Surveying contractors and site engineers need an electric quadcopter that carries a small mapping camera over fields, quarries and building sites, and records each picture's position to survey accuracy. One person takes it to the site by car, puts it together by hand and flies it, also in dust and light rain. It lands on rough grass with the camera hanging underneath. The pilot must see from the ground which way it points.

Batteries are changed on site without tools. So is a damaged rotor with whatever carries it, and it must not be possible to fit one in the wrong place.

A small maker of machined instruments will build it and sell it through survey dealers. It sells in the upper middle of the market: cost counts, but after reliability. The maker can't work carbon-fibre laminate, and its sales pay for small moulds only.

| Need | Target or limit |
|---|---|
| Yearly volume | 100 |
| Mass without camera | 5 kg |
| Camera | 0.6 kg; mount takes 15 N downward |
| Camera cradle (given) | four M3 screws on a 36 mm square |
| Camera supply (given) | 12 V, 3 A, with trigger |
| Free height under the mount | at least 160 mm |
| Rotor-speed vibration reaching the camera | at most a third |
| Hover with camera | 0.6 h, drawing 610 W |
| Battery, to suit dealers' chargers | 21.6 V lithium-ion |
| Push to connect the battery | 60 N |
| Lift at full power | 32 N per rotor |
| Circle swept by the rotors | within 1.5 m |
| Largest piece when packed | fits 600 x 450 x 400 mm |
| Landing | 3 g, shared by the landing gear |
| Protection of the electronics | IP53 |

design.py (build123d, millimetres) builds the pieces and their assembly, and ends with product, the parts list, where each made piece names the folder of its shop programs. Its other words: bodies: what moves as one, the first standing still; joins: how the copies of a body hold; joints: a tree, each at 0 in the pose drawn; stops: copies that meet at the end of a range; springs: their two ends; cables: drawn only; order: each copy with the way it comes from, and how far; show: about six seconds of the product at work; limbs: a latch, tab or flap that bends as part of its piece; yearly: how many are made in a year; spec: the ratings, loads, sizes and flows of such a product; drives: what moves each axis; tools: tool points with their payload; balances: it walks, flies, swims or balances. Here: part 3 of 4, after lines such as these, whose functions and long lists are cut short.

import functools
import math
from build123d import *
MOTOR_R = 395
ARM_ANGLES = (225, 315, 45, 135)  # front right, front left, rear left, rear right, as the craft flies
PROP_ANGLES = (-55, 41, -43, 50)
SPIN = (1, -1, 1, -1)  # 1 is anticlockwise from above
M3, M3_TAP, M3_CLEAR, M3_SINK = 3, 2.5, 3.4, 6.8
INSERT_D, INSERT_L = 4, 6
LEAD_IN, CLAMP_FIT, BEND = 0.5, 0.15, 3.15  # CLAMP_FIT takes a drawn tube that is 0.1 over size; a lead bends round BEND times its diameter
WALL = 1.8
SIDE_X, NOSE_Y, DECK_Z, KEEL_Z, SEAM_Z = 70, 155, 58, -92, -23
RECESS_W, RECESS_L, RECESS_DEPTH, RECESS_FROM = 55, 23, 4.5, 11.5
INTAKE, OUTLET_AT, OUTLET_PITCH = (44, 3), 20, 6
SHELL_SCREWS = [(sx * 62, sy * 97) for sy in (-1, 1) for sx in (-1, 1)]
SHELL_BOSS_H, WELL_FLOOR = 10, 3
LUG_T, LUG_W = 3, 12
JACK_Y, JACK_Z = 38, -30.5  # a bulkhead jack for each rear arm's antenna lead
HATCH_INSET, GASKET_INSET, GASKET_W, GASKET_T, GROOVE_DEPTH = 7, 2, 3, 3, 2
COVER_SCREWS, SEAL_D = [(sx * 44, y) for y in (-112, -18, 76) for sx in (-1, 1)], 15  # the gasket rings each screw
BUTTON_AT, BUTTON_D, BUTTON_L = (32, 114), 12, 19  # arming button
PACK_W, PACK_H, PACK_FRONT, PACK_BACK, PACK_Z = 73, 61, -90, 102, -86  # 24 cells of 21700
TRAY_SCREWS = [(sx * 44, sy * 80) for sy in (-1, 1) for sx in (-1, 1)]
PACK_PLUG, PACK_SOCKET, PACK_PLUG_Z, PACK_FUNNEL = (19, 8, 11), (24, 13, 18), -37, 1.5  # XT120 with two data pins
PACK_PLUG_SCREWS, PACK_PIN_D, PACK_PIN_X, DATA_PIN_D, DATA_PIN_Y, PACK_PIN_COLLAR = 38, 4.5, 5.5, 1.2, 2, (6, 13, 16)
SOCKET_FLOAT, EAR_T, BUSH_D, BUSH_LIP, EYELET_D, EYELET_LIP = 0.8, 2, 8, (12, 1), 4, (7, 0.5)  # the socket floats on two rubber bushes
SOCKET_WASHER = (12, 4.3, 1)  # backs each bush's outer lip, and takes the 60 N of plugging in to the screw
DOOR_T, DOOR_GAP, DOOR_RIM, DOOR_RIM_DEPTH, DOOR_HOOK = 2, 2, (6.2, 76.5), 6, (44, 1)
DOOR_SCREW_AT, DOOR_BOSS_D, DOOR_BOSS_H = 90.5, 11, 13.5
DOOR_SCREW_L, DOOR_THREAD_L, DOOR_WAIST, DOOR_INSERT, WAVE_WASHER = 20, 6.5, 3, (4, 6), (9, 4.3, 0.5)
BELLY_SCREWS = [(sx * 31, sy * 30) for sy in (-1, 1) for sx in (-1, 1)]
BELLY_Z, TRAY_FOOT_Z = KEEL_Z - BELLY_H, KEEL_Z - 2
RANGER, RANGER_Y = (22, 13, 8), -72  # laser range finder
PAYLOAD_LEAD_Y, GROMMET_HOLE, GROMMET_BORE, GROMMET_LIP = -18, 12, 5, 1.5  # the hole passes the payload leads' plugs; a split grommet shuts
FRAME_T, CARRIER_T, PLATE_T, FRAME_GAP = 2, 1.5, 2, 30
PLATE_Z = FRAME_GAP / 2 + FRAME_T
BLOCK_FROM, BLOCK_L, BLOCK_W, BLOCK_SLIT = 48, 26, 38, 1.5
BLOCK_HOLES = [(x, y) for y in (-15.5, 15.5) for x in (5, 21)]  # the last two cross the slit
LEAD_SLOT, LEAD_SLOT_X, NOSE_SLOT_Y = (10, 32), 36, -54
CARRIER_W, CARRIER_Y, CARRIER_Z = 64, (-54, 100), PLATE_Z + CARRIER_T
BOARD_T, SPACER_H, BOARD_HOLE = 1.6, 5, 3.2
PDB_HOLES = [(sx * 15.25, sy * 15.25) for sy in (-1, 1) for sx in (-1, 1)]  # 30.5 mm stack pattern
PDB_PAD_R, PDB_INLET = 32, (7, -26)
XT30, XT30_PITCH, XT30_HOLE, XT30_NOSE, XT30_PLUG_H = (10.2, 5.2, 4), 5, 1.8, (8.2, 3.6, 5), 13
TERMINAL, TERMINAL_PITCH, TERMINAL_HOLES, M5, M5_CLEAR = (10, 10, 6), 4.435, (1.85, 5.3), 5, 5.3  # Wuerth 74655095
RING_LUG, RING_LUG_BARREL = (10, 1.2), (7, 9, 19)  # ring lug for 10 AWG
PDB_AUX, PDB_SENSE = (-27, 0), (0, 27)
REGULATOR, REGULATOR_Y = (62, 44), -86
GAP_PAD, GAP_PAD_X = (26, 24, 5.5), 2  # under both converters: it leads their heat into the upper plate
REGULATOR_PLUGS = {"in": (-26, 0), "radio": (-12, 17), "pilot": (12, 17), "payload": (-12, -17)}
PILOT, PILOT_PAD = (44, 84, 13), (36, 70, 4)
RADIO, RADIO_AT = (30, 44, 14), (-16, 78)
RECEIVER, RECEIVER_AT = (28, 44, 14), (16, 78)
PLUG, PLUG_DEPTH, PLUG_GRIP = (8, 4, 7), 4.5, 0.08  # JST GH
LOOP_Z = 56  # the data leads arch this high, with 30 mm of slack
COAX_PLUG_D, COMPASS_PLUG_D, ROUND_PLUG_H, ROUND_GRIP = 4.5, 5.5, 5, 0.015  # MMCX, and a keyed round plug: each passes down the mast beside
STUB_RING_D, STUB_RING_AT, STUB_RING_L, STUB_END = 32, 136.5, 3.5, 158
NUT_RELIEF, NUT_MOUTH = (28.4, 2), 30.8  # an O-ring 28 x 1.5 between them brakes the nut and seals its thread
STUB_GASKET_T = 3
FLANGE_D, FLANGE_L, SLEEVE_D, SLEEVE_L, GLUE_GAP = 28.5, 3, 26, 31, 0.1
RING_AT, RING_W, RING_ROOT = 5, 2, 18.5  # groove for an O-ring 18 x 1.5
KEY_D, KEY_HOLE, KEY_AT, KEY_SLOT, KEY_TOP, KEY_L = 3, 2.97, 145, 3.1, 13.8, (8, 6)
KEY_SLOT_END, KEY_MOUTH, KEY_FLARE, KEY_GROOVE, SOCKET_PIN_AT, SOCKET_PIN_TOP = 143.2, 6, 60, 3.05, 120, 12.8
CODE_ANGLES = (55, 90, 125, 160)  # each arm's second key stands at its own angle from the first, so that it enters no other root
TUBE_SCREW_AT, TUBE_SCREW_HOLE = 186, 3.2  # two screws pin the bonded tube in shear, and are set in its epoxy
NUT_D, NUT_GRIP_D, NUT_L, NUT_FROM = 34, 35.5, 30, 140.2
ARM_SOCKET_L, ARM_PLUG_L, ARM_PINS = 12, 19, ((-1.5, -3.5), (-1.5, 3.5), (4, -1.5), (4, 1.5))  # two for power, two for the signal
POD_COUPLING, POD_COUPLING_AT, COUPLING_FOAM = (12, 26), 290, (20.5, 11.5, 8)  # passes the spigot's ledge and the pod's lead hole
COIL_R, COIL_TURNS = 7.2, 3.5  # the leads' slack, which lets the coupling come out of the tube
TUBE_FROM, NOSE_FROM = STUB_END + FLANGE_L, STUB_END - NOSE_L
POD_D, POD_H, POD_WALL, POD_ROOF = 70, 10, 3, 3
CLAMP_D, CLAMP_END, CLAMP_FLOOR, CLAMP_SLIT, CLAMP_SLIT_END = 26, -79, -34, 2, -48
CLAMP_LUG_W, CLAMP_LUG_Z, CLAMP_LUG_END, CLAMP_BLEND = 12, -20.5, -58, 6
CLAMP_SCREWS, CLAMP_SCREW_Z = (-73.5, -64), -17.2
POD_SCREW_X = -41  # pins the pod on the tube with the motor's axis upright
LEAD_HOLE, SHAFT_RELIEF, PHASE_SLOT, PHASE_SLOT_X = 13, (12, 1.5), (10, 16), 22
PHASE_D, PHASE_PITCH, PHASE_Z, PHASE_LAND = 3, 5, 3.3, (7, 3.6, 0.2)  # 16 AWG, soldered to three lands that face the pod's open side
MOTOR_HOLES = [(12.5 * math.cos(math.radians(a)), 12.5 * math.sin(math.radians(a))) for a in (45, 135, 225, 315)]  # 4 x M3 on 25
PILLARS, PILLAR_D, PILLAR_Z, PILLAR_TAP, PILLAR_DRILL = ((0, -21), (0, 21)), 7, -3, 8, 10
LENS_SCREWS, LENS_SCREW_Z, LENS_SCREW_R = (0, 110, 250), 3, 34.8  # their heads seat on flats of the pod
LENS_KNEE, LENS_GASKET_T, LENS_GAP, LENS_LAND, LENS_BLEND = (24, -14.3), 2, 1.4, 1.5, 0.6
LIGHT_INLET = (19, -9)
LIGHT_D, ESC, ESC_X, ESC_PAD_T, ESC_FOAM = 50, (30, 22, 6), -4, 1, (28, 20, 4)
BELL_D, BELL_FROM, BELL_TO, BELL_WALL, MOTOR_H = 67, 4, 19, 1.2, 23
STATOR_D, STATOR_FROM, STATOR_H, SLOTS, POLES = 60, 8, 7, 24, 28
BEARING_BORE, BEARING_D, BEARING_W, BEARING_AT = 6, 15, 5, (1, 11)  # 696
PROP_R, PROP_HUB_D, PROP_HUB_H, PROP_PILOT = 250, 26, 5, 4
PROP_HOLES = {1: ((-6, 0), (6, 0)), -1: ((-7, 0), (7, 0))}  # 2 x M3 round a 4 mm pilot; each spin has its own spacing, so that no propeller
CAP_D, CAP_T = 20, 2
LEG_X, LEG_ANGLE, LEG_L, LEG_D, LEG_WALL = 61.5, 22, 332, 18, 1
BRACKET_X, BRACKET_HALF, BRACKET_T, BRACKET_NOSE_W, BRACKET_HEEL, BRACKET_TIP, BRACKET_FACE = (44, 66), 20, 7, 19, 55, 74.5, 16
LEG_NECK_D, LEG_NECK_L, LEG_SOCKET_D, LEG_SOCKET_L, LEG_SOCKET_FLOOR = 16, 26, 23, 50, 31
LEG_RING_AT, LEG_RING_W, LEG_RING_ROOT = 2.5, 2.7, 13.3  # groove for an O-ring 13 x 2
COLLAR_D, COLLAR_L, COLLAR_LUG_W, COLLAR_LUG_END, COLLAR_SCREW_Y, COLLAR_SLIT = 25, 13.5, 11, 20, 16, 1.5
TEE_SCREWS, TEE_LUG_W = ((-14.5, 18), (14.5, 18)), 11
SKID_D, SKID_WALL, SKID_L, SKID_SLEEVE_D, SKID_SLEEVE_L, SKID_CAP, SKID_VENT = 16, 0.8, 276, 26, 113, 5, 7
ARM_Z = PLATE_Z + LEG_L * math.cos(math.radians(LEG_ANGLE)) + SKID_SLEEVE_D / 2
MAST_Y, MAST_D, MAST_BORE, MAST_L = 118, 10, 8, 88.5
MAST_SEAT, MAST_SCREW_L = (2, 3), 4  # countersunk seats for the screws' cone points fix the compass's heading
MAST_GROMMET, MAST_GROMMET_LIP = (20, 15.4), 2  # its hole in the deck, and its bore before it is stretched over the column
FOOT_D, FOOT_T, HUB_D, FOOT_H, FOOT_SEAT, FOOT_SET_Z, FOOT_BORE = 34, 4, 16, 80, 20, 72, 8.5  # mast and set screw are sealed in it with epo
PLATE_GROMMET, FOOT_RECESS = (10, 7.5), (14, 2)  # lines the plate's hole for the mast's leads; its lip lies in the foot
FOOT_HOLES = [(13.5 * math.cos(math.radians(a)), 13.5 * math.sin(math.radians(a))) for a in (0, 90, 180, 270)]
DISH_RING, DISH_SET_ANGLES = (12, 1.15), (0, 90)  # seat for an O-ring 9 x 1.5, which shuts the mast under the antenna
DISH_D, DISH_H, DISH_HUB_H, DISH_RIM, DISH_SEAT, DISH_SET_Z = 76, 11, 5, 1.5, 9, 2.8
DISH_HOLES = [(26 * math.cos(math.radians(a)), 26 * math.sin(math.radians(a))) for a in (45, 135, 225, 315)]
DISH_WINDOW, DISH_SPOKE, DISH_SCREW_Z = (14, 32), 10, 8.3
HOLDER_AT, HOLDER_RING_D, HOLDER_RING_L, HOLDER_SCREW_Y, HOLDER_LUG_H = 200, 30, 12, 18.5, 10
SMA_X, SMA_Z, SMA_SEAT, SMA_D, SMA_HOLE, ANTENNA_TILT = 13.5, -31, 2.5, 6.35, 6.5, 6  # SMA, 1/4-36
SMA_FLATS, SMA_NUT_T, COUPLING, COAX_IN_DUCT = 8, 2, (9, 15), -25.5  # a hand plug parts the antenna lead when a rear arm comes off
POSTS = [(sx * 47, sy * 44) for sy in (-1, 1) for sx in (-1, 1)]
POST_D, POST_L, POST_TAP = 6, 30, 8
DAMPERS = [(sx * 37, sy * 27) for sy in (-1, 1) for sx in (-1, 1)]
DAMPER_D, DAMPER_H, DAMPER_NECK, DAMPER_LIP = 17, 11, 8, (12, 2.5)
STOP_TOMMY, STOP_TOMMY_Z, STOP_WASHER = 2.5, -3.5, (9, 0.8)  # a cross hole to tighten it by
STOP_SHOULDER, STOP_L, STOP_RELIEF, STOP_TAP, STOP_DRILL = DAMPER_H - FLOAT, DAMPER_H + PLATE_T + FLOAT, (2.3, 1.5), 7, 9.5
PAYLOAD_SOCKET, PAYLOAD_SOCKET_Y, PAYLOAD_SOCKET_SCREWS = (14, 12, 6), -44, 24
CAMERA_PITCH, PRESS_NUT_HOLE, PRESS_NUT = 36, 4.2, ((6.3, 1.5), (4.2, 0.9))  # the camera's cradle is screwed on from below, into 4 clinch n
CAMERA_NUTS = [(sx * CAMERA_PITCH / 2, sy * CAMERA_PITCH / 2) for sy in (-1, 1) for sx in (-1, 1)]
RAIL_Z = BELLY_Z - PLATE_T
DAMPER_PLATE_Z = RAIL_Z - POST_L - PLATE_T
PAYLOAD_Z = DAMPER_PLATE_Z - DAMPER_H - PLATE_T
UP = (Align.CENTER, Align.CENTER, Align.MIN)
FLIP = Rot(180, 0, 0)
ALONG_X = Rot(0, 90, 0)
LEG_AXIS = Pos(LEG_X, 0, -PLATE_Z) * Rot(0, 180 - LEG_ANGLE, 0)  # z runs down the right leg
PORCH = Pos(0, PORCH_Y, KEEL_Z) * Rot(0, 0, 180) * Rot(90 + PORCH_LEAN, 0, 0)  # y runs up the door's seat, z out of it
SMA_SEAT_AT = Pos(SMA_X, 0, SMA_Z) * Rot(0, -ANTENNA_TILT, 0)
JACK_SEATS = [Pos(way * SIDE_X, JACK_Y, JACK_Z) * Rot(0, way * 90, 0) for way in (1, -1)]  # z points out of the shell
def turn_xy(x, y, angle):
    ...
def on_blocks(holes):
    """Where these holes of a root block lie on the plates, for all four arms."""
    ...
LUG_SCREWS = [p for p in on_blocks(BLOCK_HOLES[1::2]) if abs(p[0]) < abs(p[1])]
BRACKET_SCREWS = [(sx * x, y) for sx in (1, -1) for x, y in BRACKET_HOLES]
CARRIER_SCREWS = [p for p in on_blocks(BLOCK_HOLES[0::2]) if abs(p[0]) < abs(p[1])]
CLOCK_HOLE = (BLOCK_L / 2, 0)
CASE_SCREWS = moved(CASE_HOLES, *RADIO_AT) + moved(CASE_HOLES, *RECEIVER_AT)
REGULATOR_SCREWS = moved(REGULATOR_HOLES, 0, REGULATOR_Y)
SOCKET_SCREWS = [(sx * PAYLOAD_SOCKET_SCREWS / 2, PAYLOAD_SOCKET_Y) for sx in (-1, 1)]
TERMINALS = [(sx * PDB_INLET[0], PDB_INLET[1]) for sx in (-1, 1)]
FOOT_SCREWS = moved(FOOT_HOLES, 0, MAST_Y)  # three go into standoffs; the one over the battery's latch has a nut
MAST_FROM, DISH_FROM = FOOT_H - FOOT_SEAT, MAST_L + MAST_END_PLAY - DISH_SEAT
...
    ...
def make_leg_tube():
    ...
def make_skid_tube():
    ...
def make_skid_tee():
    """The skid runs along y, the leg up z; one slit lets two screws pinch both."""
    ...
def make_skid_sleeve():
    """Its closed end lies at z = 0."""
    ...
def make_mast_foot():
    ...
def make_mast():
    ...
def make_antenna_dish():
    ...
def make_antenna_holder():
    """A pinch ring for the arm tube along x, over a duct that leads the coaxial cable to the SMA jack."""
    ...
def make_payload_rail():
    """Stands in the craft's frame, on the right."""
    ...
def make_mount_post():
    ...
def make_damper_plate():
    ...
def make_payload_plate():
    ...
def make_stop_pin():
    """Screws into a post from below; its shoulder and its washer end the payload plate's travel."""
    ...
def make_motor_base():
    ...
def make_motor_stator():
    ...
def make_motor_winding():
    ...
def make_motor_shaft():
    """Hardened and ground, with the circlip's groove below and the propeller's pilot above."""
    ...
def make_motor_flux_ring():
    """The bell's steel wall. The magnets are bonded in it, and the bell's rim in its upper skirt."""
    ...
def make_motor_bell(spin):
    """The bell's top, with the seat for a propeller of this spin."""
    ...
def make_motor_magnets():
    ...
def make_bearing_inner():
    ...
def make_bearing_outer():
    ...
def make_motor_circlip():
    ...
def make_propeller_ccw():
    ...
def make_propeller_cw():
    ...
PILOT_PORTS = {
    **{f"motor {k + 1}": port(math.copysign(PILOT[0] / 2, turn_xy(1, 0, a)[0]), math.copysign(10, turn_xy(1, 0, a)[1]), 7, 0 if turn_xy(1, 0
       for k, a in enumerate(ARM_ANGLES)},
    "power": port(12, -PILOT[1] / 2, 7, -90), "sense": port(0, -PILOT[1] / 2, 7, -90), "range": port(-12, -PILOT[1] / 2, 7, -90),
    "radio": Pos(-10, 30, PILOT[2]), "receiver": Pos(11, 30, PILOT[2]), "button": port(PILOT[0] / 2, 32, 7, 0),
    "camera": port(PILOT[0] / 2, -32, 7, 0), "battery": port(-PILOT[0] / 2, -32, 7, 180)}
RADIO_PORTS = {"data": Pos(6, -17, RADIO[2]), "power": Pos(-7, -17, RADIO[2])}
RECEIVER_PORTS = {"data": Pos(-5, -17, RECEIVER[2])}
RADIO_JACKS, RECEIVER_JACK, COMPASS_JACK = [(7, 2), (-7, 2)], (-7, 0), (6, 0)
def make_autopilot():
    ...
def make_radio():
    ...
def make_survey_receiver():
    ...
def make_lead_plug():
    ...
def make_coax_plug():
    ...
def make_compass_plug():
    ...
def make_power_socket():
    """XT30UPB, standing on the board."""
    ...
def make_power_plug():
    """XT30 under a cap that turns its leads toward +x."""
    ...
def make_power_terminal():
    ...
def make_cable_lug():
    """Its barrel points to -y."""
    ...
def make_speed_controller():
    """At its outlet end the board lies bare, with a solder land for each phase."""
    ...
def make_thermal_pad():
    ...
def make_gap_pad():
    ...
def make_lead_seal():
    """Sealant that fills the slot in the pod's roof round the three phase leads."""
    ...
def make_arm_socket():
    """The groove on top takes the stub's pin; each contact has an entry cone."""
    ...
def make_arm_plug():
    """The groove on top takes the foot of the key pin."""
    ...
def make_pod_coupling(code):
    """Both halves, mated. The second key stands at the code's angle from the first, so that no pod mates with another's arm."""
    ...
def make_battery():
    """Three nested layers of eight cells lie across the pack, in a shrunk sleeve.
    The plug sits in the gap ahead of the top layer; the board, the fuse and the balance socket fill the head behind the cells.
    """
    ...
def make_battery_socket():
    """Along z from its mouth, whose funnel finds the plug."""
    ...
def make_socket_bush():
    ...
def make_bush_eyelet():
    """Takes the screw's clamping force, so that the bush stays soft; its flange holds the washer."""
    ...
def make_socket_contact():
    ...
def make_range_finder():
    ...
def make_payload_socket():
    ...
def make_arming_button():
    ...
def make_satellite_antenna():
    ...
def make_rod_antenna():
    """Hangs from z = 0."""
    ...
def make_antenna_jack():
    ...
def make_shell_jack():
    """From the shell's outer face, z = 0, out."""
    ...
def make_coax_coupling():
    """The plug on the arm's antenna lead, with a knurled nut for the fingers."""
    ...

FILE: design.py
def make_damper():
    """From the upper plate's underside, z = 0, down."""
    lip_r, lip_t, neck = DAMPER_LIP[0] / 2, DAMPER_LIP[1], DAMPER_NECK / 2
    with BuildPart() as part:
        with BuildSketch(Plane.XZ.shift_origin((0, 0, -DAMPER_H / 2))):
            with BuildLine():
                z = DAMPER_H / 2
                end = [(lip_r, z), (neck, z), (neck, z + PLATE_T), (lip_r, z + PLATE_T), (lip_r - 1.5, z + PLATE_T + lip_t), (2, z + PLATE_T + lip_t), (2, z - 1.5)]
                for way in (1, -1):
                    Polyline(*[(r, way * h) for r, h in end])
                ThreePointArc((lip_r, z), (DAMPER_D / 2, 0), (lip_r, -z))
                ThreePointArc((2, z - 1.5), (DAMPER_D / 2 - 2.2, 0), (2, 1.5 - z))
            make_face()
        revolve(axis=Axis.Z)
    return part.part


def grommet(hole, bore, wall):
    r, lip = hole / 2, GROMMET_LIP
    with BuildPart() as part:
        revolve(section([(bore / 2, -lip), (r + lip, -lip), (r + lip, 0), (r, 0), (r, wall), (r + lip, wall), (r + lip, wall + lip), (bore / 2, wall + lip)]), Axis.Z)
    return part.part


def make_grommet():
    with BuildPart() as part:
        add(grommet(GROMMET_HOLE, GROMMET_BORE, WALL))
        slab(both(0.1), (0, GROMMET_HOLE), (-GROMMET_LIP, WALL + GROMMET_LIP), Mode.SUBTRACT)
    return part.part


def make_mast_grommet():
    """Seals the deck round the mast's foot; z = 0 is the deck's underside."""
    (hole, bore), lip = (d / 2 for d in MAST_GROMMET), MAST_GROMMET_LIP
    with BuildPart() as part:
        revolve(section([(bore, -lip), (hole + lip, -lip), (hole + lip, 0), (hole + 0.2, 0), (hole + 0.2, WALL), (hole + lip, WALL), (hole + lip, WALL + lip / 2),
                         (bore, WALL + 1.5 * lip)]), Axis.Z)
    return part.part


def washer_of(outside, bore, t):
    return tube(outside, (outside - bore) / 2, t)


def o_ring_of(bore, cord):
    with BuildPart() as part:
        Torus((bore + cord) / 2, cord / 2)
    return part.part


def hexagon(flats, z=0):
    with BuildSketch(Plane.XY.offset(z)) as sketch:
        RegularPolygon(flats / 2, 6, major_radius=False)
    return sketch.sketch


def cap_screw(length):
    """ISO 4762, M3."""
    with BuildPart() as part:
        revolve(section([(0, -length), (1.15, -length), (M3 / 2, 0.35 - length), (M3 / 2, 0), (2.75, 0), (2.75, 2.7), (2.5, 3), (0, 3)]), Axis.Z)
        extrude(hexagon(2.5, 1.4), amount=2, mode=Mode.SUBTRACT)
    return part.part


def button_screw(length):
    """ISO 7380, M3."""
    with BuildPart() as part:
        with BuildSketch(Plane.XZ):
            with BuildLine():
                Polyline((1.3, 1.65), (0, 1.65), (0, -length), (1.15, -length), (M3 / 2, 0.35 - length), (M3 / 2, 0), (2.85, 0), (2.85, 0.25))
                RadiusArc((1.3, 1.65), (2.85, 0.25), 3.3)
            make_face()
        revolve(axis=Axis.Z)
        extrude(hexagon(2, 0.6), amount=2, mode=Mode.SUBTRACT)
    return part.part


def countersunk_screw(length):
    """ISO 10642, M3."""
    with BuildPart() as part:
        revolve(section([(0, -length), (1.2, -length), (M3 / 2, 0.3 - length), (M3 / 2, -1.86), (3.36, 0), (0, 0)]), Axis.Z)
        extrude(hexagon(2), amount=-1.3, mode=Mode.SUBTRACT)
    return part.part


def make_mast_screw():
    """ISO 4027, M3, from its cone point."""
    tip = 0.375
    with BuildPart() as part:
        revolve(section([(0, tip), (tip, tip), (M3 / 2, M3 / 2), (M3 / 2, tip + MAST_SCREW_L), (0, tip + MAST_SCREW_L)]), Axis.Z)
        extrude(hexagon(1.5, tip + MAST_SCREW_L), amount=-1.5, mode=Mode.SUBTRACT)
    return part.part


def make_terminal_screw():
    """ISO 7380, M5 x 8."""
    with BuildPart() as part:
        with BuildSketch(Plane.XZ):
            with BuildLine():
                Polyline((1.9, 2.75), (0, 2.75), (0, -8), (1.9, -8), (M5 / 2, -7.4), (M5 / 2, 0), (4.75, 0), (4.75, 0.4))
                RadiusArc((1.9, 2.75), (4.75, 0.4), 5.5)
            make_face()
        revolve(axis=Axis.Z)
        extrude(hexagon(3, 1), amount=2, mode=Mode.SUBTRACT)
    return part.part


def make_camera_nut():
    """Self-clinching nut, M3."""
    (body, height), (shank, depth) = PRESS_NUT
    with BuildPart() as part:
        bosses([(0, 0)], body, 0, height)
        bosses([(0, 0)], shank, -depth, 0)
        holes([(0, 0)], M3, -depth, height)
    return part.part


def hex_nut(flats, height, thread):
    with BuildPart() as part:
        extrude(hexagon(flats), amount=height)
        holes([(0, 0)], thread, 0, height)
    return part.part


def make_lock_nut():
    """ISO 10511, M3."""
    with BuildPart() as part:
        extrude(hexagon(5.5), amount=2.4)
        bosses([(0, 0)], 5.2, 2.4, 4)
        holes([(0, 0)], M3, 0, 4)
    return part.part


def insert(thread, length):
    with BuildPart() as part:
        bosses([(0, 0)], thread + 1, -length, 0)
        holes([(0, 0)], thread, -length, 0)
    return part.part


def make_thumb_screw():
    """Captive, M4, with the head of DIN 464: its waist turns freely in the door's insert."""
    tip, neck, waist = -DOOR_SCREW_L, DOOR_THREAD_L - DOOR_SCREW_L, DOOR_WAIST / 2
    with BuildPart() as part:
        revolve(section([(0, tip), (1.6, tip), (2, tip + 0.4), (2, neck), (waist, neck + 0.5), (waist, 0), (4, 0), (4, 6), (7.6, 6), (8, 6.4), (8, 9.1), (7.6, 9.5), (0, 9.5)]), Axis.Z)
    return part.part


def dowel(length):
    """ISO 2338, 3 mm."""
    with BuildPart() as part:
        Cylinder(KEY_D / 2, length, align=UP)
        chamfer(part.edges().filter_by(GeomType.CIRCLE), 0.3)
    return part.part


# ---------------------------------------------------------------- places in the craft

BODY = Pos(0, 0, ARM_Z)
ARMS = [BODY * Rot(0, 0, a) for a in ARM_ANGLES]
PODS = [arm * Pos(MOTOR_R, 0, 0) for arm in ARMS]
MOTORS = [pod * Pos(0, 0, POD_H) for pod in PODS]
ROTORS = [Pos(motor.position) * Rot(0, 0, a) for motor, a in zip(MOTORS, PROP_ANGLES)]
SIDES = [BODY * Rot(0, 0, a) for a in (0, 180)]
LEGS = [side * LEG_AXIS for side in SIDES]
COLLARS = [leg * Pos(0, 0, BRACKET_FACE + LEG_SOCKET_L) * Rot(0, 0, a) for leg, a in zip(LEGS, (0, 180))]
TEES = [leg * Pos(0, 0, LEG_L) * FLIP for leg in LEGS]
HOLDERS = [arm * Pos(HOLDER_AT, 0, 0) for arm in ARMS[2:]]
FOOT = BODY * Pos(0, MAST_Y, PLATE_Z)
MAST = FOOT * Pos(0, 0, MAST_FROM)
DISH = MAST * Pos(0, 0, DISH_FROM)
DOOR = BODY * PORCH
PDB_Z, REGULATOR_Z = SPACER_H - FRAME_GAP / 2, PLATE_Z + SPACER_H
PILOT_PLACE = BODY * Pos(0, 0, CARRIER_Z + PILOT_PAD[2])
RADIO_PLACE, RECEIVER_PLACE = (BODY * Pos(*at, CARRIER_Z) for at in (RADIO_AT, RECEIVER_AT))
PACK_MOUTH = BODY * Pos(0, PACK_FRONT, PACK_PLUG_Z) * Rot(90, 0, 0)
PACK_BOSSES = [PACK_MOUTH * Pos(x, 0, INSERT_L + 2) for x in both(PACK_PLUG_SCREWS / 2)]
PORTS = [place * mouth for place, ports in ((PILOT_PLACE, PILOT_PORTS), (RADIO_PLACE, RADIO_PORTS), (RECEIVER_PLACE, RECEIVER_PORTS)) for mouth in ports.values()]
COAX_PORTS = [RADIO_PLACE * Pos(*at, RADIO[2]) for at in RADIO_JACKS] + [RECEIVER_PLACE * Pos(*RECEIVER_JACK, RECEIVER[2])]
COMPASS_PORT = RECEIVER_PLACE * Pos(*COMPASS_JACK, RECEIVER[2])
PDB_TOP, SOCKET_FROM, COUPLING_FROM = PDB_Z + BOARD_T, NOSE_FROM - ARM_SOCKET_L, 2 * SMA_NUT_T
STUBS, SPIGOTS = ([arm * Pos(r, 0, 0) * ALONG_X for arm in ARMS] for r in (BLOCK_FROM, NOSE_FROM))
CODE_KEYS = [spigot * radial(KEY_AT - NOSE_FROM, code) for spigot, code in zip(SPIGOTS, CODE_ANGLES)]
INTAKE_BACK, OUTLET_BACK = BODY * INTAKE_AT * Pos(0, 0, RECESS_DEPTH + WALL), DOOR * Pos(0, OUTLET_AT, DOOR_GAP) * FLIP
STANDOFFS = BRACKET_SCREWS + TRAY_SCREWS
TOP_SCREWS = [p for p in on_blocks(BLOCK_HOLES) if p not in LUG_SCREWS + CARRIER_SCREWS] + STANDOFFS
PAYLOAD_TOOL = [0, 0, ARM_Z + PAYLOAD_Z]


def heads_up(points, z, frame=BODY):
    return [frame * Pos(x, y, z) for x, y in points]


def heads_down(points, z, frame=BODY):
    return [frame * Pos(x, y, z) * FLIP for x, y in points]


if __name__ == "__main__":
    root_block, arm_spigot, collar_nut, arm_tube = make_root_block(), make_arm_spigot(), make_collar_nut(), make_arm_tube()
    pod, lens, lens_gasket, light_board, propeller_cap = make_pod(), make_lens(), make_lens_gasket(), make_light_board(), make_propeller_cap()
    leg_bracket, leg_socket, leg_collar, leg_tube = make_leg_bracket(), make_leg_socket(), make_leg_collar(), make_leg_tube()
    skid_tee, skid_tube, skid_sleeve, antenna_holder = make_skid_tee(), make_skid_tube(), make_skid_sleeve(), make_antenna_holder()
    payload_rail, mount_post, stop_pin, damper = make_payload_rail(), make_mount_post(), make_stop_pin(), make_damper()
    motor_base, motor_stator, motor_winding = make_motor_base(), make_motor_stator(), make_motor_winding()
    motor_bell_ccw, motor_bell_cw = make_motor_bell(1), make_motor_bell(-1)
    motor_flux_ring, motor_shaft = make_motor_flux_ring(), make_motor_shaft()
    motor_magnets, motor_circlip, bearing_inner, bearing_outer = make_motor_magnets(), make_motor_circlip(), make_bearing_inner(), make_bearing_outer()
    propeller_ccw, propeller_cw, speed_controller, thermal_pad = make_propeller_ccw(), make_propeller_cw(), make_speed_controller(), make_thermal_pad()
    arm_socket, arm_plug, lead_plug, o_ring, coax_plug = make_arm_socket(), make_arm_plug(), make_lead_plug(), o_ring_of(18, 1.5), make_coax_plug()
    nut_ring, stub_gasket, controller_pad, lead_seal, coax_coupling = o_ring_of(28, 1.5), make_stub_gasket(), make_controller_pad(), make_lead_seal(), make_coax_coupling()
    rod_antenna, antenna_jack, lock_nut, small_insert = make_rod_antenna(), make_antenna_jack(), make_lock_nut(), insert(M3, INSERT_L)
    standoff, spacer, washer = hex_nut(5.5, FRAME_GAP, M3), hex_nut(5.5, SPACER_H, M3), washer_of(STOP_WASHER[0], BOARD_HOLE, STOP_WASHER[1])
    power_socket, power_plug, power_terminal, cable_lug = make_power_socket(), make_power_plug(), make_power_terminal(), make_cable_lug()
    pod_couplings, coupling_sleeve, shell_jack, jack_nut = [make_pod_coupling(code) for code in CODE_ANGLES], make_coupling_sleeve(), make_shell_jack(), hex_nut(SMA_FLATS, SMA_NUT_T, SMA_D)
    socket_bush, bush_eyelet, terminal_screw, camera_nut = make_socket_bush(), make_bush_eyelet(), make_terminal_screw(), make_camera_nut()
    (long_pin, short_pin), door_insert = (dowel(length) for length in KEY_L), insert(*DOOR_INSERT)
    wave_washer, socket_washer, leg_ring = washer_of(*WAVE_WASHER), washer_of(*SOCKET_WASHER), o_ring_of(13, 2)
    cap = {n: cap_screw(n) for n in (8, 10, 12, 16, 18, 25)}
    button = {n: button_screw(n) for n in (4, 6, 8, 10, 12, 16)}
    motor_screw, mast_screw, socket_contact = countersunk_screw(8), make_mast_screw(), make_socket_contact()

    assembly = Compound(children=[
        BODY * Pos(0, 0, -PLATE_Z) * make_lower_plate(),  # Lower plate-1
        BODY * Pos(0, 0, FRAME_GAP / 2) * make_upper_plate(),  # Upper plate-1
        *[arm * Pos(BLOCK_FROM, 0, 0) * root_block for arm in ARMS],  # Root block
        *[place * standoff for place in heads_up(STANDOFFS + FOOT_SCREWS[:3], -FRAME_GAP / 2)],  # Standoff
        *[place * button[8] for place in heads_down(on_blocks(BLOCK_HOLES[:2]) + FOOT_SCREWS[:3], -PLATE_Z) + heads_up(TOP_SCREWS, PLATE_Z)],  # Frame screw
        *[place * cap[25] for place in heads_down(on_blocks(BLOCK_HOLES[2:]), -PLATE_Z)],  # Pinch bolt
        *[place * button[6] for place in heads_down(on_blocks([CLOCK_HOLE]), -PLATE_Z)],  # Clocking screw
        BODY * Pos(0, 0, PDB_Z) * make_distribution_board(),  # Distribution board-1
        *[arm * Pos(PDB_PAD_R, 0, PDB_TOP) * power_socket for arm in ARMS],  # Power socket
        *[arm * Pos(PDB_PAD_R, 0, PDB_TOP + XT30[2]) * power_plug for arm in ARMS],  # Power plug
        *[place * power_terminal for place in heads_up(TERMINALS, PDB_TOP)],  # Power terminal
        *[place * cable_lug for place in heads_up(TERMINALS, PDB_TOP + TERMINAL[2])],  # Cable lug
        *[place * terminal_screw for place in heads_up(TERMINALS, PDB_TOP + TERMINAL[2] + RING_LUG[1])],  # Terminal screw
        BODY * Pos(0, REGULATOR_Y, REGULATOR_Z) * make_regulator_board(),  # Regulator board-1
        BODY * Pos(GAP_PAD_X, REGULATOR_Y, PLATE_Z) * make_gap_pad(),  # Gap pad-1
        *[place * spacer for place in heads_up(PDB_HOLES, PDB_Z - SPACER_H) + heads_up(REGULATOR_SCREWS, PLATE_Z)],  # Board spacer
        *[place * button[16] for place in heads_down(PDB_HOLES, -PLATE_Z) + heads_down(REGULATOR_SCREWS, FRAME_GAP / 2)],  # Board screw
        *[place * lock_nut for place in heads_up(PDB_HOLES, PDB_TOP) + heads_up(REGULATOR_SCREWS, REGULATOR_Z + BOARD_T)],  # Board nut
        BODY * Pos(0, 0, PLATE_Z) * make_avionics_carrier(),  # Avionics carrier-1
        *[place * button[8] for place in heads_up(CARRIER_SCREWS, CARRIER_Z)],  # Carrier screw
        BODY * Pos(0, 0, CARRIER_Z) * make_autopilot_pad(),  # Autopilot pad-1
        PILOT_PLACE * make_autopilot(),  # Autopilot-1
        RADIO_PLACE * make_radio(),  # Radio-1
        RECEIVER_PLACE * make_survey_receiver(),  # Survey receiver-1
        *[place * button[6] for place in heads_down(CASE_SCREWS, PLATE_Z)],  # Case screw
        *[place * lead_plug for place in PORTS],  # Lead plug
        *[place * coax_plug for place in COAX_PORTS],  # Coax plug
        COMPASS_PORT * make_compass_plug(),  # Compass plug-1
        BODY * make_main_shell(),  # Main shell-1
        BODY * make_lower_shell(),  # Lower shell-1
        INTAKE_BACK * make_intake_filter(),  # Intake filter-1
        *[BODY * seat * shell_jack for seat in JACK_SEATS],  # Shell jack
        BODY * Pos(0, 0, DECK_Z) * make_top_cover(),  # Top cover-1
        BODY * Pos(0, 0, DECK_Z - GROOVE_DEPTH) * make_cover_gasket(),  # Cover gasket-1
        *[place * small_insert for place in heads_up(COVER_SCREWS, DECK_Z) + heads_down(SHELL_SCREWS, SEAM_Z)],  # Shell insert
        *[place * button[10] for place in heads_up(LUG_SCREWS, PLATE_Z + LUG_T)],  # Lug screw
        *[place * cap[8] for place in heads_down(SHELL_SCREWS, SEAM_Z - WELL_FLOOR)],  # Shell screw
        *[place * cap[8] for place in heads_up(COVER_SCREWS, DECK_Z + WELL_FLOOR)],  # Cover screw
        BODY * Pos(*BUTTON_AT, DECK_Z) * make_arming_button(),  # Arming button-1
        BODY * Pos(*BUTTON_AT, DECK_Z - WALL) * FLIP * hex_nut(14, 2, BUTTON_D),  # Button nut-1
        BODY * Pos(0, MAST_Y, DECK_Z - WALL) * make_mast_grommet(),  # Mast grommet-1
        BODY * make_battery_tray(),  # Battery tray-1
        *[place * small_insert for place in heads_down(BELLY_SCREWS, TRAY_FOOT_Z) + PACK_BOSSES],  # Tray insert
        *[place * button[12] for place in heads_down(TRAY_SCREWS, -PLATE_Z - LUG_T)],  # Tray screw
        PACK_MOUTH * make_battery_socket(),  # Battery socket-1
        *[PACK_MOUTH * Pos(x, 0, 0) * socket_contact for x in both(PACK_PIN_X)],  # Socket contact
        *[place * socket_bush for place in PACK_BOSSES],  # Socket bush
        *[place * Pos(0, 0, EYELET_L - SOCKET_WASHER[2]) * socket_washer for place in PACK_BOSSES],  # Socket washer
        *[place * bush_eyelet for place in PACK_BOSSES],  # Bush eyelet
        *[place * Pos(0, 0, EYELET_L + EYELET_LIP[1]) * button[12] for place in PACK_BOSSES],  # Battery socket screw
        BODY * Pos(0, 0, PACK_Z) * make_battery(),  # Battery-1
        BODY * make_battery_door(),  # Battery door-1
        BODY * Pos(0, DOOR_FACE, PACK_Z + PACK_H / 2) * Rot(90, 0, 0) * make_door_pad(),  # Door pad-1
        OUTLET_BACK * make_outlet_filter(),  # Outlet filter-1
        DOOR * Pos(0, 0, DOOR_GAP - GASKET_T) * make_door_gasket(),  # Door gasket-1
        *[DOOR * Pos(0, DOOR_SCREW_AT, out) * door_insert for out in (0, DOOR_BOSS_H)],  # Door insert
        DOOR * Pos(0, DOOR_SCREW_AT, DOOR_BOSS_H) * wave_washer,  # Door washer-1
        DOOR * Pos(0, DOOR_SCREW_AT, DOOR_BOSS_H + WAVE_WASHER[2]) * make_thumb_screw(),  # Door screw-1
        BODY * Pos(0, 0, BELLY_Z) * make_belly_block(),  # Belly block-1
        BODY * Pos(0, RANGER_Y, BELLY_Z + WALL) * make_range_finder(),  # Range finder-1
        BODY * Pos(0, PAYLOAD_LEAD_Y, BELLY_Z) * make_grommet(),  # Grommet-1
        *[side * Pos(0, 0, RAIL_Z) * payload_rail for side in SIDES],  # Payload rail
        *[place * cap[16] for place in heads_down(BELLY_SCREWS, RAIL_Z)],  # Belly screw
        *[place * mount_post for place in heads_up(POSTS, RAIL_Z - POST_L)],  # Mount post
        *[place * button[8] for place in heads_up(POSTS, BELLY_Z)],  # Post screw
        BODY * Pos(0, 0, DAMPER_PLATE_Z) * make_damper_plate(),  # Damper plate-1
        BODY * Pos(0, PAYLOAD_SOCKET_Y, DAMPER_PLATE_Z + PLATE_T) * make_payload_socket(),  # Payload socket-1
        *[place * button[8] for place in heads_up(SOCKET_SCREWS, DAMPER_PLATE_Z + PLATE_T + 1.5)],  # Payload socket screw
        *[place * lock_nut for place in heads_down(SOCKET_SCREWS, DAMPER_PLATE_Z)],  # Payload socket nut
        *[place * stop_pin for place in heads_up(POSTS, DAMPER_PLATE_Z)],  # Stop pin
        *[place * damper for place in heads_up(DAMPERS, DAMPER_PLATE_Z)],  # Damper
        BODY * Pos(0, 0, PAYLOAD_Z) * make_payload_plate(),  # Payload plate-1
        *[place * camera_nut for place in heads_up(CAMERA_NUTS, PAYLOAD_Z + PLATE_T)],  # Camera nut
        *[place * washer for place in heads_down(POSTS, DAMPER_PLATE_Z - STOP_L)],  # Stop washer
        *[place * button[6] for place in heads_down(POSTS, DAMPER_PLATE_Z - STOP_L - STOP_WASHER[1])],  # Stop screw
        FOOT * Pos(0, 0, -FRAME_T) * grommet(*PLATE_GROMMET, FRAME_T),  # Plate grommet-1
        FOOT * make_mast_foot(),  # Mast foot-1
        *[place * button[12] for place in heads_up(FOOT_HOLES, FOOT_T, FOOT)],  # Foot screw
        BODY * Pos(*FOOT_SCREWS[3], FRAME_GAP / 2) * FLIP * lock_nut,  # Foot nut-1
        MAST * make_mast(),  # Mast-1
        DISH * make_antenna_dish(),  # Antenna dish-1
        *[MAST * Rot(0, 0, a) * Pos((MAST_D - MAST_SEAT[1]) / 2, 0, z) * ALONG_X * mast_screw for z, a in MAST_SEATS],  # Mast screw
        DISH * Pos(0, 0, DISH_H - DISH_RING[1] / 2) * o_ring_of(9, 1.5),  # Antenna O-ring-1
        DISH * Pos(0, 0, DISH_H) * make_satellite_antenna(),  # Satellite antenna-1
        *[place * cap[8] for place in heads_down(DISH_HOLES, DISH_SCREW_Z, DISH)],  # Dish screw
        STUBS[0] * make_root_stub(),  # Root stub-1
        STUBS[1] * make_second_root_stub(),  # Second root stub-1
        STUBS[2] * make_third_root_stub(),  # Third root stub-1
        STUBS[3] * make_fourth_root_stub(),  # Fourth root stub-1
        *[stub * radial(SOCKET_PIN_AT - BLOCK_FROM) * Pos(0, 0, SOCKET_PIN_TOP - KEY_L[1]) * short_pin for stub in STUBS],  # Socket pin
        *[arm * Pos(STUB_RING_AT - STUB_GASKET_T, 0, 0) * ALONG_X * stub_gasket for arm in ARMS],  # Stub gasket
        *[arm * Pos(STUB_RING_AT + STUB_RING_L + NUT_RELIEF[1] / 2, 0, 0) * ALONG_X * nut_ring for arm in ARMS],  # Nut O-ring
        *[arm * Pos(SOCKET_FROM, 0, 0) * ALONG_X * arm_socket for arm in ARMS],  # Arm socket
        *[place * arm_plug for place in SPIGOTS],  # Arm plug
        *[place * arm_spigot for place in SPIGOTS],  # Arm spigot
        *[place * Pos(0, 0, RING_AT + RING_W / 2) * o_ring for place in SPIGOTS],  # O-ring
        *[arm * Pos(KEY_AT, 0, KEY_TOP - KEY_L[0]) * long_pin for arm in ARMS],  # Key pin
        *[place * Pos(0, 0, KEY_TOP - KEY_L[1]) * short_pin for place in CODE_KEYS],  # Code pin
        *[arm * Pos(NUT_FROM, 0, 0) * ALONG_X * collar_nut for arm in ARMS],  # Collar nut
        *[arm * Pos(TUBE_FROM, 0, 0) * ALONG_X * arm_tube for arm in ARMS],  # Arm tube

        *[arm * Rot(a, 0, 0) * Pos(TUBE_SCREW_AT, 0, SLEEVE_D / 2) * button[4] for arm in ARMS for a in (90, -90)],  # Tube screw
        ARMS[0] * Pos(POD_COUPLING_AT, 0, 0) * ALONG_X * pod_couplings[0],  # Pod coupling-1
        ARMS[1] * Pos(POD_COUPLING_AT, 0, 0) * ALONG_X * pod_couplings[1],  # Second pod coupling-1
        ARMS[2] * Pos(POD_COUPLING_AT, 0, 0) * ALONG_X * pod_couplings[2],  # Third pod coupling-1
        ARMS[3] * Pos(POD_COUPLING_AT, 0, 0) * ALONG_X * pod_couplings[3],  # Fourth pod coupling-1
        *[arm * Pos(POD_COUPLING_AT + POD_COUPLING[1] - COUPLING_FOAM[2] - 2, 0, 0) * ALONG_X * coupling_sleeve for arm in ARMS],  # Coupling sleeve
        *[place * pod for place in PODS],  # Pod
        *[place * Pos(x, CLAMP_LUG_W / 2, CLAMP_SCREW_Z) * Rot(-90, 0, 0) * cap[18] for place in PODS for x in CLAMP_SCREWS],  # Clamp screw
        *[place * Pos(x, -CLAMP_LUG_W / 2, CLAMP_SCREW_Z) * Rot(90, 0, 0) * lock_nut for place in PODS for x in CLAMP_SCREWS],  # Clamp nut
        *[place * Pos(POD_SCREW_X, 0, CLAMP_D / 2) * button[4] for place in PODS],  # Pod screw
        *[place * Pos(ESC_X, 0, POD_H - POD_ROOF - ESC_PAD_T) * thermal_pad for place in PODS],  # Thermal pad
        *[place * Pos(ESC_X, 0, POD_H - POD_ROOF - ESC_PAD_T - ESC[2]) * speed_controller for place in PODS],  # Speed controller
        *[place * Pos(ESC_X, 0, PILLAR_Z) * controller_pad for place in PODS],  # Controller pad
        *[place * lead_seal for place in PODS],  # Lead seal
        *[place * Pos(0, 0, PILLAR_Z) * FLIP * light_board for place in PODS[:2]],  # Red light board
        *[place * Pos(0, 0, PILLAR_Z) * FLIP * light_board for place in PODS[2:]],  # Green light board
        *[place * button[8] for frame in PODS for place in heads_down(PILLARS, PILLAR_Z - BOARD_T, frame)],  # Light screw
        *[place * Pos(0, 0, -LENS_GASKET_T) * lens_gasket for place in PODS],  # Lens gasket
        *[place * lens for place in PODS[:2]],  # Red lens
        *[place * lens for place in PODS[2:]],  # Green lens
        *[place * Rot(0, 0, a) * Pos(LENS_SCREW_R, 0, LENS_SCREW_Z) * ALONG_X * button[6] for place in PODS for a in LENS_SCREWS],  # Lens screw
        *[place * motor_base for place in MOTORS],  # Motor base
        *[place * motor_stator for place in MOTORS],  # Motor stator
        *[place * motor_winding for place in MOTORS],  # Motor winding
        *[place * Pos(0, 0, z) * bearing_outer for place in MOTORS for z in BEARING_AT],  # Bearing outer ring
        *[place * Pos(0, 0, z) * bearing_inner for place in ROTORS for z in BEARING_AT],  # Bearing inner ring
        *[place * motor_bell_ccw for place in ROTORS[0::2]],  # Anticlockwise motor bell
        *[place * motor_bell_cw for place in ROTORS[1::2]],  # Clockwise motor bell
        *[place * motor_shaft for place in ROTORS],  # Motor shaft
        *[place * motor_flux_ring for place in ROTORS],  # Motor flux ring
        *[place * motor_magnets for place in ROTORS],  # Motor magnets
        *[place * Pos(0, 0, BEARING_AT[0] - 0.7) * motor_circlip for place in ROTORS],  # Motor circlip
        *[place * motor_screw for frame in MOTORS for place in heads_down(MOTOR_HOLES, 0.04 - POD_ROOF, frame)],  # Motor screw
        *[place * Pos(0, 0, MOTOR_H) * propeller_ccw for place in ROTORS[0::2]],  # Anticlockwise propeller
        *[place * Pos(0, 0, MOTOR_H) * propeller_cw for place in ROTORS[1::2]],  # Clockwise propeller
        *[place * Pos(0, 0, MOTOR_H + PROP_HUB_H) * Rot(0, 0, 45 * (1 - spin)) * propeller_cap for place, spin in zip(ROTORS, SPIN)],  # Propeller cap
        *[place * cap[12] for frame, spin in zip(ROTORS, SPIN) for place in heads_up(PROP_HOLES[spin], MOTOR_H + PROP_HUB_H + CAP_T, frame)],  # Propeller screw
        *[place * antenna_holder for place in HOLDERS],  # Antenna holder
        *[place * Pos(0, HOLDER_SCREW_Y, HOLDER_LUG_H / 2) * button[16] for place in HOLDERS],  # Holder screw
        *[place * Pos(0, HOLDER_SCREW_Y, -HOLDER_LUG_H / 2) * FLIP * lock_nut for place in HOLDERS],  # Holder nut
        *[place * SMA_SEAT_AT * antenna_jack for place in HOLDERS],  # Antenna jack
        *[BODY * seat * Pos(0, 0, COUPLING_FROM) * coax_coupling for seat in JACK_SEATS],  # Coax coupling
        *[place * jack_nut for place in [holder * SMA_SEAT_AT * FLIP for holder in HOLDERS] + [BODY * seat for seat in JACK_SEATS]],  # Jack nut
        *[place * SMA_SEAT_AT * Pos(0, 0, -SMA_NUT_T) * rod_antenna for place in HOLDERS],  # Rod antenna
        *[side * leg_bracket for side in SIDES],  # Leg bracket
        *[place * cap[16] for place in heads_down(BRACKET_SCREWS, -PLATE_Z - BRACKET_T)],  # Bracket screw
        *[leg * Pos(0, 0, BRACKET_FACE) * leg_socket for leg in LEGS],  # Leg socket
        *[leg * Pos(0, 0, BRACKET_FACE + LEG_RING_AT + LEG_RING_W / 2) * leg_ring for leg in LEGS],  # Leg O-ring
        *[place * leg_collar for place in COLLARS],  # Leg collar
        *[place * Pos(COLLAR_LUG_W / 2, COLLAR_SCREW_Y, COLLAR_L / 2) * ALONG_X * cap[10] for place in COLLARS],  # Collar screw
        *[leg * Pos(0, 0, BRACKET_FACE + LEG_SOCKET_FLOOR) * leg_tube for leg in LEGS],  # Leg tube
        *[place * skid_tee for place in TEES],  # Skid tee
        *[place * Pos(TEE_LUG_W / 2, y, z) * ALONG_X * button[16] for place in TEES for y, z in TEE_SCREWS],  # Tee screw
        *[place * Pos(-TEE_LUG_W / 2, y, z) * Rot(0, -90, 0) * lock_nut for place in TEES for y, z in TEE_SCREWS],  # Tee nut
        *[place * Rot(90, 0, 0) * Pos(0, 0, -SKID_L / 2) * skid_tube for place in TEES],  # Skid tube
        *[place * Rot(a, 0, 0) * Pos(0, 0, -SKID_L / 2 - SKID_CAP) * skid_sleeve for place in TEES for a in (90, -90)],  # Skid sleeve
    ])


# ---------------------------------------------------------------- cables

def cable(d, colour, through):
    return {"d": d, "finish": f"{colour} rubber", "through": [["frame", [round(v, 2) for v in p], [round(v, 3) for v in way]] for p, way in through]}


def lead(d, colour, frame, *corners):
    """A cable along these corners of a frame, each rounded to a little over three diameters."""
    points = [(frame * Pos(*p)).position for p in corners]
    through = [(points[0], (points[1] - points[0]).normalized())]
    for before, corner, after in zip(points, points[1:], points[2:]):
        into, out = (corner - before).normalized(), (after - corner).normalized()
        half, radius = math.radians(into.get_angle(out)) / 2, BEND * d
        middle = corner + (out - into).normalized() * radius * (1 / math.cos(half) - 1)
        through += [(corner - into * radius * math.tan(half), into), (middle, (into + out).normalized()), (corner + out * radius * math.tan(half), out)]
    through.append((points[-1], (points[-1] - points[-2]).normalized()))
    return cable(d, colour, through)


def coil(d, colour, frame, across, high):
    """A lead from an arm's plug to its pod's coupling, wound loosely along the tube's wall."""
    steps, r, start = 160, math.hypot(across, high), math.atan2(high, across)
    spread = [math.sin(math.pi / 2 * min(1, 4.5 * k / steps, 4.5 - 4.5 * k / steps)) ** 2 for k in range(steps + 1)]
    points = []
    for k, share_out in enumerate(spread):
        radius, angle = r + (COIL_R - r) * share_out, start + 2 * math.pi * COIL_TURNS * (sum(spread[:k]) + share_out / 2) / sum(spread)
        points.append((frame * Pos(TUBE_FROM - 4 + (POD_COUPLING_AT - TUBE_FROM + 4) * k / steps, radius * math.cos(angle), radius * math.sin(angle))).position)
    along, plug = (frame * Pos(1, 0, 0)).position - frame.position, (frame * Pos(NOSE_FROM + ARM_PLUG_L, across, high)).position
    wound = [(points[k], (points[k + 1] - points[k - 1]).normalized()) for k in range(4, steps, 4)]
    return cable(d, colour, [(plug, along), (points[0], along), *wound, (points[-1], along)])


def plug_end(place, mouth):
    """Where a lead leaves the plug in this socket, in the body's frame."""
    return tuple((BODY.inverse() * place * mouth * Pos(0, 0, PLUG[2] - PLUG_DEPTH)).position)


def round_plug_end(place, z):
    """Down from this height into a round plug, in the body's frame."""
    x, y, top = (BODY.inverse() * place * Pos(0, 0, ROUND_PLUG_H)).position
    return (x, y, z), (x, y, top)


def service_loop(start, end):
    """The corners of an arch between two upright plugs."""
    return start, (*start[:2], LOOP_Z), (*end[:2], LOOP_Z), end


def drip_loop(x, y, side, head):
    """Down the mast to a low point between the plates, and out and up beside their tails."""
    return (x, MAST_Y, head), (x, MAST_Y, 0), (x, y, 0), (side, y, 0), (side, y, 43.5)


def regulator_end(name, z):
    return REGULATOR_PLUGS[name][0], REGULATOR_PLUGS[name][1] + REGULATOR_Y, z


def arm_leads(k):
    arm, pod, plug_z, coupled = ARMS[k], PODS[k], PDB_TOP + XT30[2] + XT30_PLUG_H - 2.2, POD_COUPLING_AT + POD_COUPLING[1]
    inlet, outlet, low = MOTOR_R + ESC_X - ESC[0] / 2, ESC_X + ESC[0] / 2, -ARM_PINS[2][0]
    x, y, z = plug_end(PILOT_PLACE, PILOT_PORTS[f"motor {k + 1}"])
    slot = math.copysign(LEAD_SLOT_X, x)
    leads = []
    for colour, (drop, t) in zip(("red", "black"), ARM_PINS):
        leads += [lead(3, colour, arm, (PDB_PAD_R + XT30[1] / 2, t, plug_z), (BLOCK_FROM - 10, t, plug_z), (BLOCK_FROM + 4, t, -drop), (SOCKET_FROM, t, -drop)),
                  coil(3, colour, arm, t, -drop), lead(3, colour, arm, (coupled, -t, drop), (coupled + 10, -t, drop), (coupled + 35, -t, -drop), (inlet, -t, -drop))]
    leads += [lead(1.8, "white", BODY, (x, y, z), (slot, y, z), (slot, y, low), (*turn_xy(43, 0, ARM_ANGLES[k]), low), (*turn_xy(SOCKET_FROM, 0, ARM_ANGLES[k]), low)),
              coil(1.8, "white", arm, 0, low), lead(1.8, "white", arm, (coupled, 0, -low), (inlet, 0, -low))]
    leads += [lead(PHASE_D, colour, pod, (outlet - PHASE_LAND[0], t, PHASE_Z), (PHASE_SLOT_X, t, PHASE_Z), (PHASE_SLOT_X, t, POD_H + STATOR_FROM - 2.2))
              for colour, t in (("red", -PHASE_PITCH), ("yellow", 0), ("black", PHASE_PITCH))]
    return leads + [lead(1.5, "black", pod, (outlet, -LIGHT_INLET[1], 2.5), (LIGHT_INLET[0], -LIGHT_INLET[1], 2.5), (LIGHT_INLET[0], -LIGHT_INLET[1], PILLAR_Z))]


def body_leads():
    board, socket, plugged = PDB_TOP, PACK_FRONT - PACK_SOCKET[2], REGULATOR_Z + BOARD_T + 6
    pilot = {name: plug_end(PILOT_PLACE, mouth) for name, mouth in PILOT_PORTS.items()}
    radio = {name: plug_end(RADIO_PLACE, mouth) for name, mouth in RADIO_PORTS.items()}
    head, lug_y, lug_z = DISH.position.Z + DISH_H - ARM_Z, PDB_INLET[1] - RING_LUG_BARREL[2], PDB_TOP + TERMINAL[2] + RING_LUG_BARREL[0] / 2 - 0.5
    payload_y, payload_z = PAYLOAD_SOCKET_Y + PAYLOAD_SOCKET[1] / 2, DAMPER_PLATE_Z + 5
    port_z, nose, well, floor = pilot["power"][2], -118, PACK_FRONT - 6, PACK_Z - 5.5
    leads = [lead(5.3, colour, BODY, (x, lug_y, lug_z), (x, -128, lug_z), (pin, -128, PACK_PLUG_Z), (pin, socket - 1, PACK_PLUG_Z))
             for colour, x, pin in zip(("red", "black"), both(PDB_INLET[0]), both(PACK_PIN_X))]
    leads += [
        lead(2.5, "red", BODY, (*PDB_AUX, board + 6), (*PDB_AUX, 2), (-LEAD_SLOT_X, 0, 11), (-LEAD_SLOT_X, 0, 42), (-LEAD_SLOT_X, -66, 42), regulator_end("in", 42), regulator_end("in", plugged)),
        lead(2, "white", BODY, (*PDB_SENSE, board + 6), (*PDB_SENSE, 6), (0, NOSE_SLOT_Y, 6), (0, NOSE_SLOT_Y, port_z), pilot["sense"]),
        lead(1.5, "white", BODY, pilot["battery"], (-35, -32, port_z), (-35, socket - 6, port_z), (-35, socket - 6, -18), (0, socket - 6, -18), (0, socket - 6, PACK_PLUG_Z), (0, socket, PACK_PLUG_Z)),
        lead(2, "red", BODY, pilot["power"], (12, -53, port_z), (12, -53, 45), regulator_end("pilot", 45), regulator_end("pilot", plugged)),
        lead(2, "red", BODY, radio["power"], (*radio["power"][:2], 48), (radio["power"][0], -50, 48), regulator_end("radio", 48), regulator_end("radio", plugged)),
        lead(2, "white", BODY, *service_loop(pilot["radio"], radio["data"])),
        *[lead(1.4, colour, BODY * Pos(x, 0, 0), *service_loop(pilot["receiver"], plug_end(RECEIVER_PLACE, RECEIVER_PORTS["data"]))) for colour, x in (("red", -2), ("white", 0), ("black", 2))],
        lead(1.8, "black", BODY, pilot["button"], (33, 32, port_z), (33, 90, port_z), (*BUTTON_AT, port_z), (*BUTTON_AT, DECK_Z - BUTTON_L)),
        lead(2, "white", BODY, pilot["range"], (-12, -52, port_z), (-6, -58, 41), (27, -100, 41), (27, nose, 41), (27, nose, -26), (27, well, -26), (27, well, floor - 3),
             (27, RANGER_Y, floor - 3), (RANGER[0] / 2, RANGER_Y, floor - 3)),
        lead(2.5, "black", BODY, regulator_end("payload", plugged), regulator_end("payload", 41), (-27, nose, 41), (-27, nose, -26), (-27, well, -26), (-27, well, floor), (-27, -60, floor),
             (-1.2, -40, floor), (-1.2, PAYLOAD_LEAD_Y, floor), (-1.2, PAYLOAD_LEAD_Y, payload_z), (-1.2, payload_y, payload_z)),
        lead(1.8, "black", BODY, pilot["camera"], (35, -32, port_z), (35, nose, port_z), (32, nose, -26), (32, well, -26), (32, well, floor), (32, -60, floor),
             (1.4, -40, floor), (1.4, PAYLOAD_LEAD_Y, floor), (1.4, PAYLOAD_LEAD_Y, payload_z), (1.4, payload_y, payload_z)),
        lead(1.8, "black", BODY, *drip_loop(1, 105.5, 45.5, head), *round_plug_end(COAX_PORTS[2], 43.5)),
        lead(1.8, "white", BODY, *drip_loop(-1, 103, 48, head), *round_plug_end(COMPASS_PORT, 43.5)),
    ]
    for place, angle, way in zip(COAX_PORTS, ARM_ANGLES[2:], (1, -1)):
        plug = SIDE_X + COUPLING_FROM + COUPLING[1]
        leads += [lead(1.8, "black", BODY, (way * (SIDE_X - 9), JACK_Y, JACK_Z), (way * 53, JACK_Y, JACK_Z), (way * 53, 102, JACK_Z), (way * 53, 102, 47.5), *round_plug_end(place, 47.5)),
                  lead(2.5, "black", BODY, (way * plug, JACK_Y, JACK_Z), (way * (plug + 9), JACK_Y, JACK_Z),
                       *[(*turn_xy(r, 0, angle), z) for r, z in ((148, JACK_Z + 3), (164, COAX_IN_DUCT), (HOLDER_AT + SMA_X - 4.4, COAX_IN_DUCT))])]
    return leads


# ---------------------------------------------------------------- order of assembly

X, Y, Z = (1, 0, 0), (0, 1, 0), (0, 0, 1)
ABOVE, BELOW, BEHIND, AHEAD = Z, (0, 0, -1), Y, (0, -1, 0)
MOTOR_FIXED, MOTOR_TURNING = ("Motor base", "Motor stator", "Motor winding"), ("Motor shaft", "Motor flux ring", "Motor magnets", "Motor circlip")

STUB_NAMES = ("Root stub", "Second root stub", "Third root stub", "Fourth root stub")
COUPLING_NAMES = ("Pod coupling", "Second pod coupling", "Third pod coupling", "Fourth pod coupling")


def some(name, last, first=1):
    return [f"{name}-{n}" for n in range(first, last + 1)]


def share(name, k, each=1):
    """The copies of a piece that belong to arm or leg k."""
    return some(name, (k + 1) * each, k * each + 1)


def way(frame, direction, sign=1):
    return [round(sign * v, 5) for v in (frame * Pos(*direction)).position - frame.position]


def put(copies, side=None, travel=20):
    return {"put": copies, "from": list(side), "travel": travel} if side else {"put": copies}


def colour_of(k, piece):
    return f"{'Red' if k < 2 else 'Green'} {piece}-{k % 2 + 1}"


def handed(k, piece):
    return f"{'Anticlockwise' if SPIN[k] > 0 else 'Clockwise'} {piece}-{k // 2 + 1}"


def motor_parts(k, names, ring):
    return [f"{name}-{k + 1}" for name in names] + share(f"Bearing {ring} ring", k, 2)


def arm_steps(k):
    frame, n = ARMS[k], k + 1
    out, inward = way(frame, X), way(frame, X, -1)
    pod = [
        put([f"Pod-{n}"]),
        put(motor_parts(k, MOTOR_FIXED, "outer") + [handed(k, "motor bell")] + motor_parts(k, MOTOR_TURNING, "inner"), ABOVE),
        put(share("Motor screw", k, 4), BELOW, 40),
        put([f"Thermal pad-{n}"], BELOW, 40), put([f"Speed controller-{n}"], BELOW, 40),
        {"put": [f"Lead seal-{n}"], "in_place": "poured"},  # once the phase leads are trimmed and soldered to their lands
        put([f"@light {n}"], BELOW, 30), put(share("Light screw", k, 2), BELOW, 30),
        put([f"Lens gasket-{n}"], BELOW, 30), put([colour_of(k, "lens")], BELOW, 40),
        *[put([screw], way(frame * Rot(0, 0, a), X), 10) for screw, a in zip(share("Lens screw", k, 3), LENS_SCREWS)]]
    arm = [
        put([f"Arm spigot-{n}"]), put([f"Arm plug-{n}"], inward, 30), put([f"Key pin-{n}"], ABOVE), put([f"Code pin-{n}"], way(CODE_KEYS[k], Z)), put([f"O-ring-{n}"], inward),
        put([f"Arm tube-{n}"], out, 45),
        put([f"Collar nut-{n}"], out, 230),
        *[put([screw], way(frame, Y, sign), 10) for screw, sign in zip(share("Tube screw", k, 2), (-1, 1))]]
    light = [put([colour_of(k, "light board")]), put([f"Controller pad-{n}"], ABOVE)]
    steps = [{"group": f"light {n}", "steps": light}, {"group": f"pod {n}", "steps": pod}]
    if k >= 2:
        j, seat = k - 1, HOLDERS[k - 2] * SMA_SEAT_AT
        steps.append({"group": f"holder {j}", "steps": [put([f"Antenna holder-{j}"]), {"put": [f"Antenna jack-{j}"], "path": [way(seat, Z, 20), way(frame, X, 25)]},
                                                        put([f"Jack nut-{j}"], way(seat, Z, -1))]})
        arm += [put([f"@holder {j}"], out, 230), put([f"Holder screw-{j}"], ABOVE, 25), put([f"Holder nut-{j}"], BELOW)]
    # The pod is plugged to its coupling outside the tube; the coupling then goes in ahead of it
    steps.append({"group": f"coupling {n}", "steps": [put([f"{COUPLING_NAMES[k]}-1"]), put([f"Coupling sleeve-{n}"], out)]})
    arm += [put([f"@coupling {n}"], out, 80), put([f"@pod {n}"], out, 55), put([f"Pod screw-{n}"], ABOVE),
            put(share("Clamp screw", k, 2), way(frame, Y), 25), put(share("Clamp nut", k, 2), way(frame, Y, -1))]
    return steps + [{"group": f"arm {n}", "steps": arm}, put([f"@arm {n}"], out, 50)]


def stub_steps(k):
    n, out = k + 1, way(ARMS[k], X)
    stub = [put([f"{STUB_NAMES[k]}-1"]), put([f"Socket pin-{n}"], ABOVE), put([f"Arm socket-{n}"], out, 50), put([f"Nut O-ring-{n}"], out, 25),
            put([f"Stub gasket-{n}"], way(ARMS[k], X, -1), 95)]
    return [{"group": f"stub {n}", "steps": stub}, put([f"@stub {n}"], out, 100)]


def leg_steps(k):
    n, down, across = k + 1, way(LEGS[k], Z), way(TEES[k], X)
    leg = [
        put([f"Skid tee-{n}"]), put([f"Skid tube-{n}"], BEHIND, 180), put([f"Leg tube-{n}"], way(LEGS[k], Z, -1), 30),
        put(share("Tee screw", k, 2), across, 25), put(share("Tee nut", k, 2), [-v for v in across]),
        *[put([sleeve], way(TEES[k], Y, sign), 120) for sleeve, sign in zip(share("Skid sleeve", k, 2), (1, -1))]]
    socket = [put([f"Leg socket-{n}"]), put([f"Leg O-ring-{n}"], way(LEGS[k], Z, -1), 25)]
    return [{"group": f"leg socket {n}", "steps": socket}, put([f"@leg socket {n}"], down, 40), put([f"Leg collar-{n}"], down), {"group": f"leg {n}", "steps": leg}, put([f"@leg {n}"], down, 45),
            put([f"Collar screw-{n}"], way(COLLARS[k], X), 14)]


ORDER = [
    put(["Lower plate-1"]),
    put(some("Board screw", 4), BELOW, 25), put(some("Board spacer", 4), ABOVE),
    put(some("Root block", 4), ABOVE), put(some("Frame screw", 8), BELOW),
    put(some("Standoff", 15), ABOVE, 35), put(some("Frame screw", 11, 9), BELOW), put(some("Leg bracket", 2), BELOW), put(some("Bracket screw", 8), BELOW, 35),
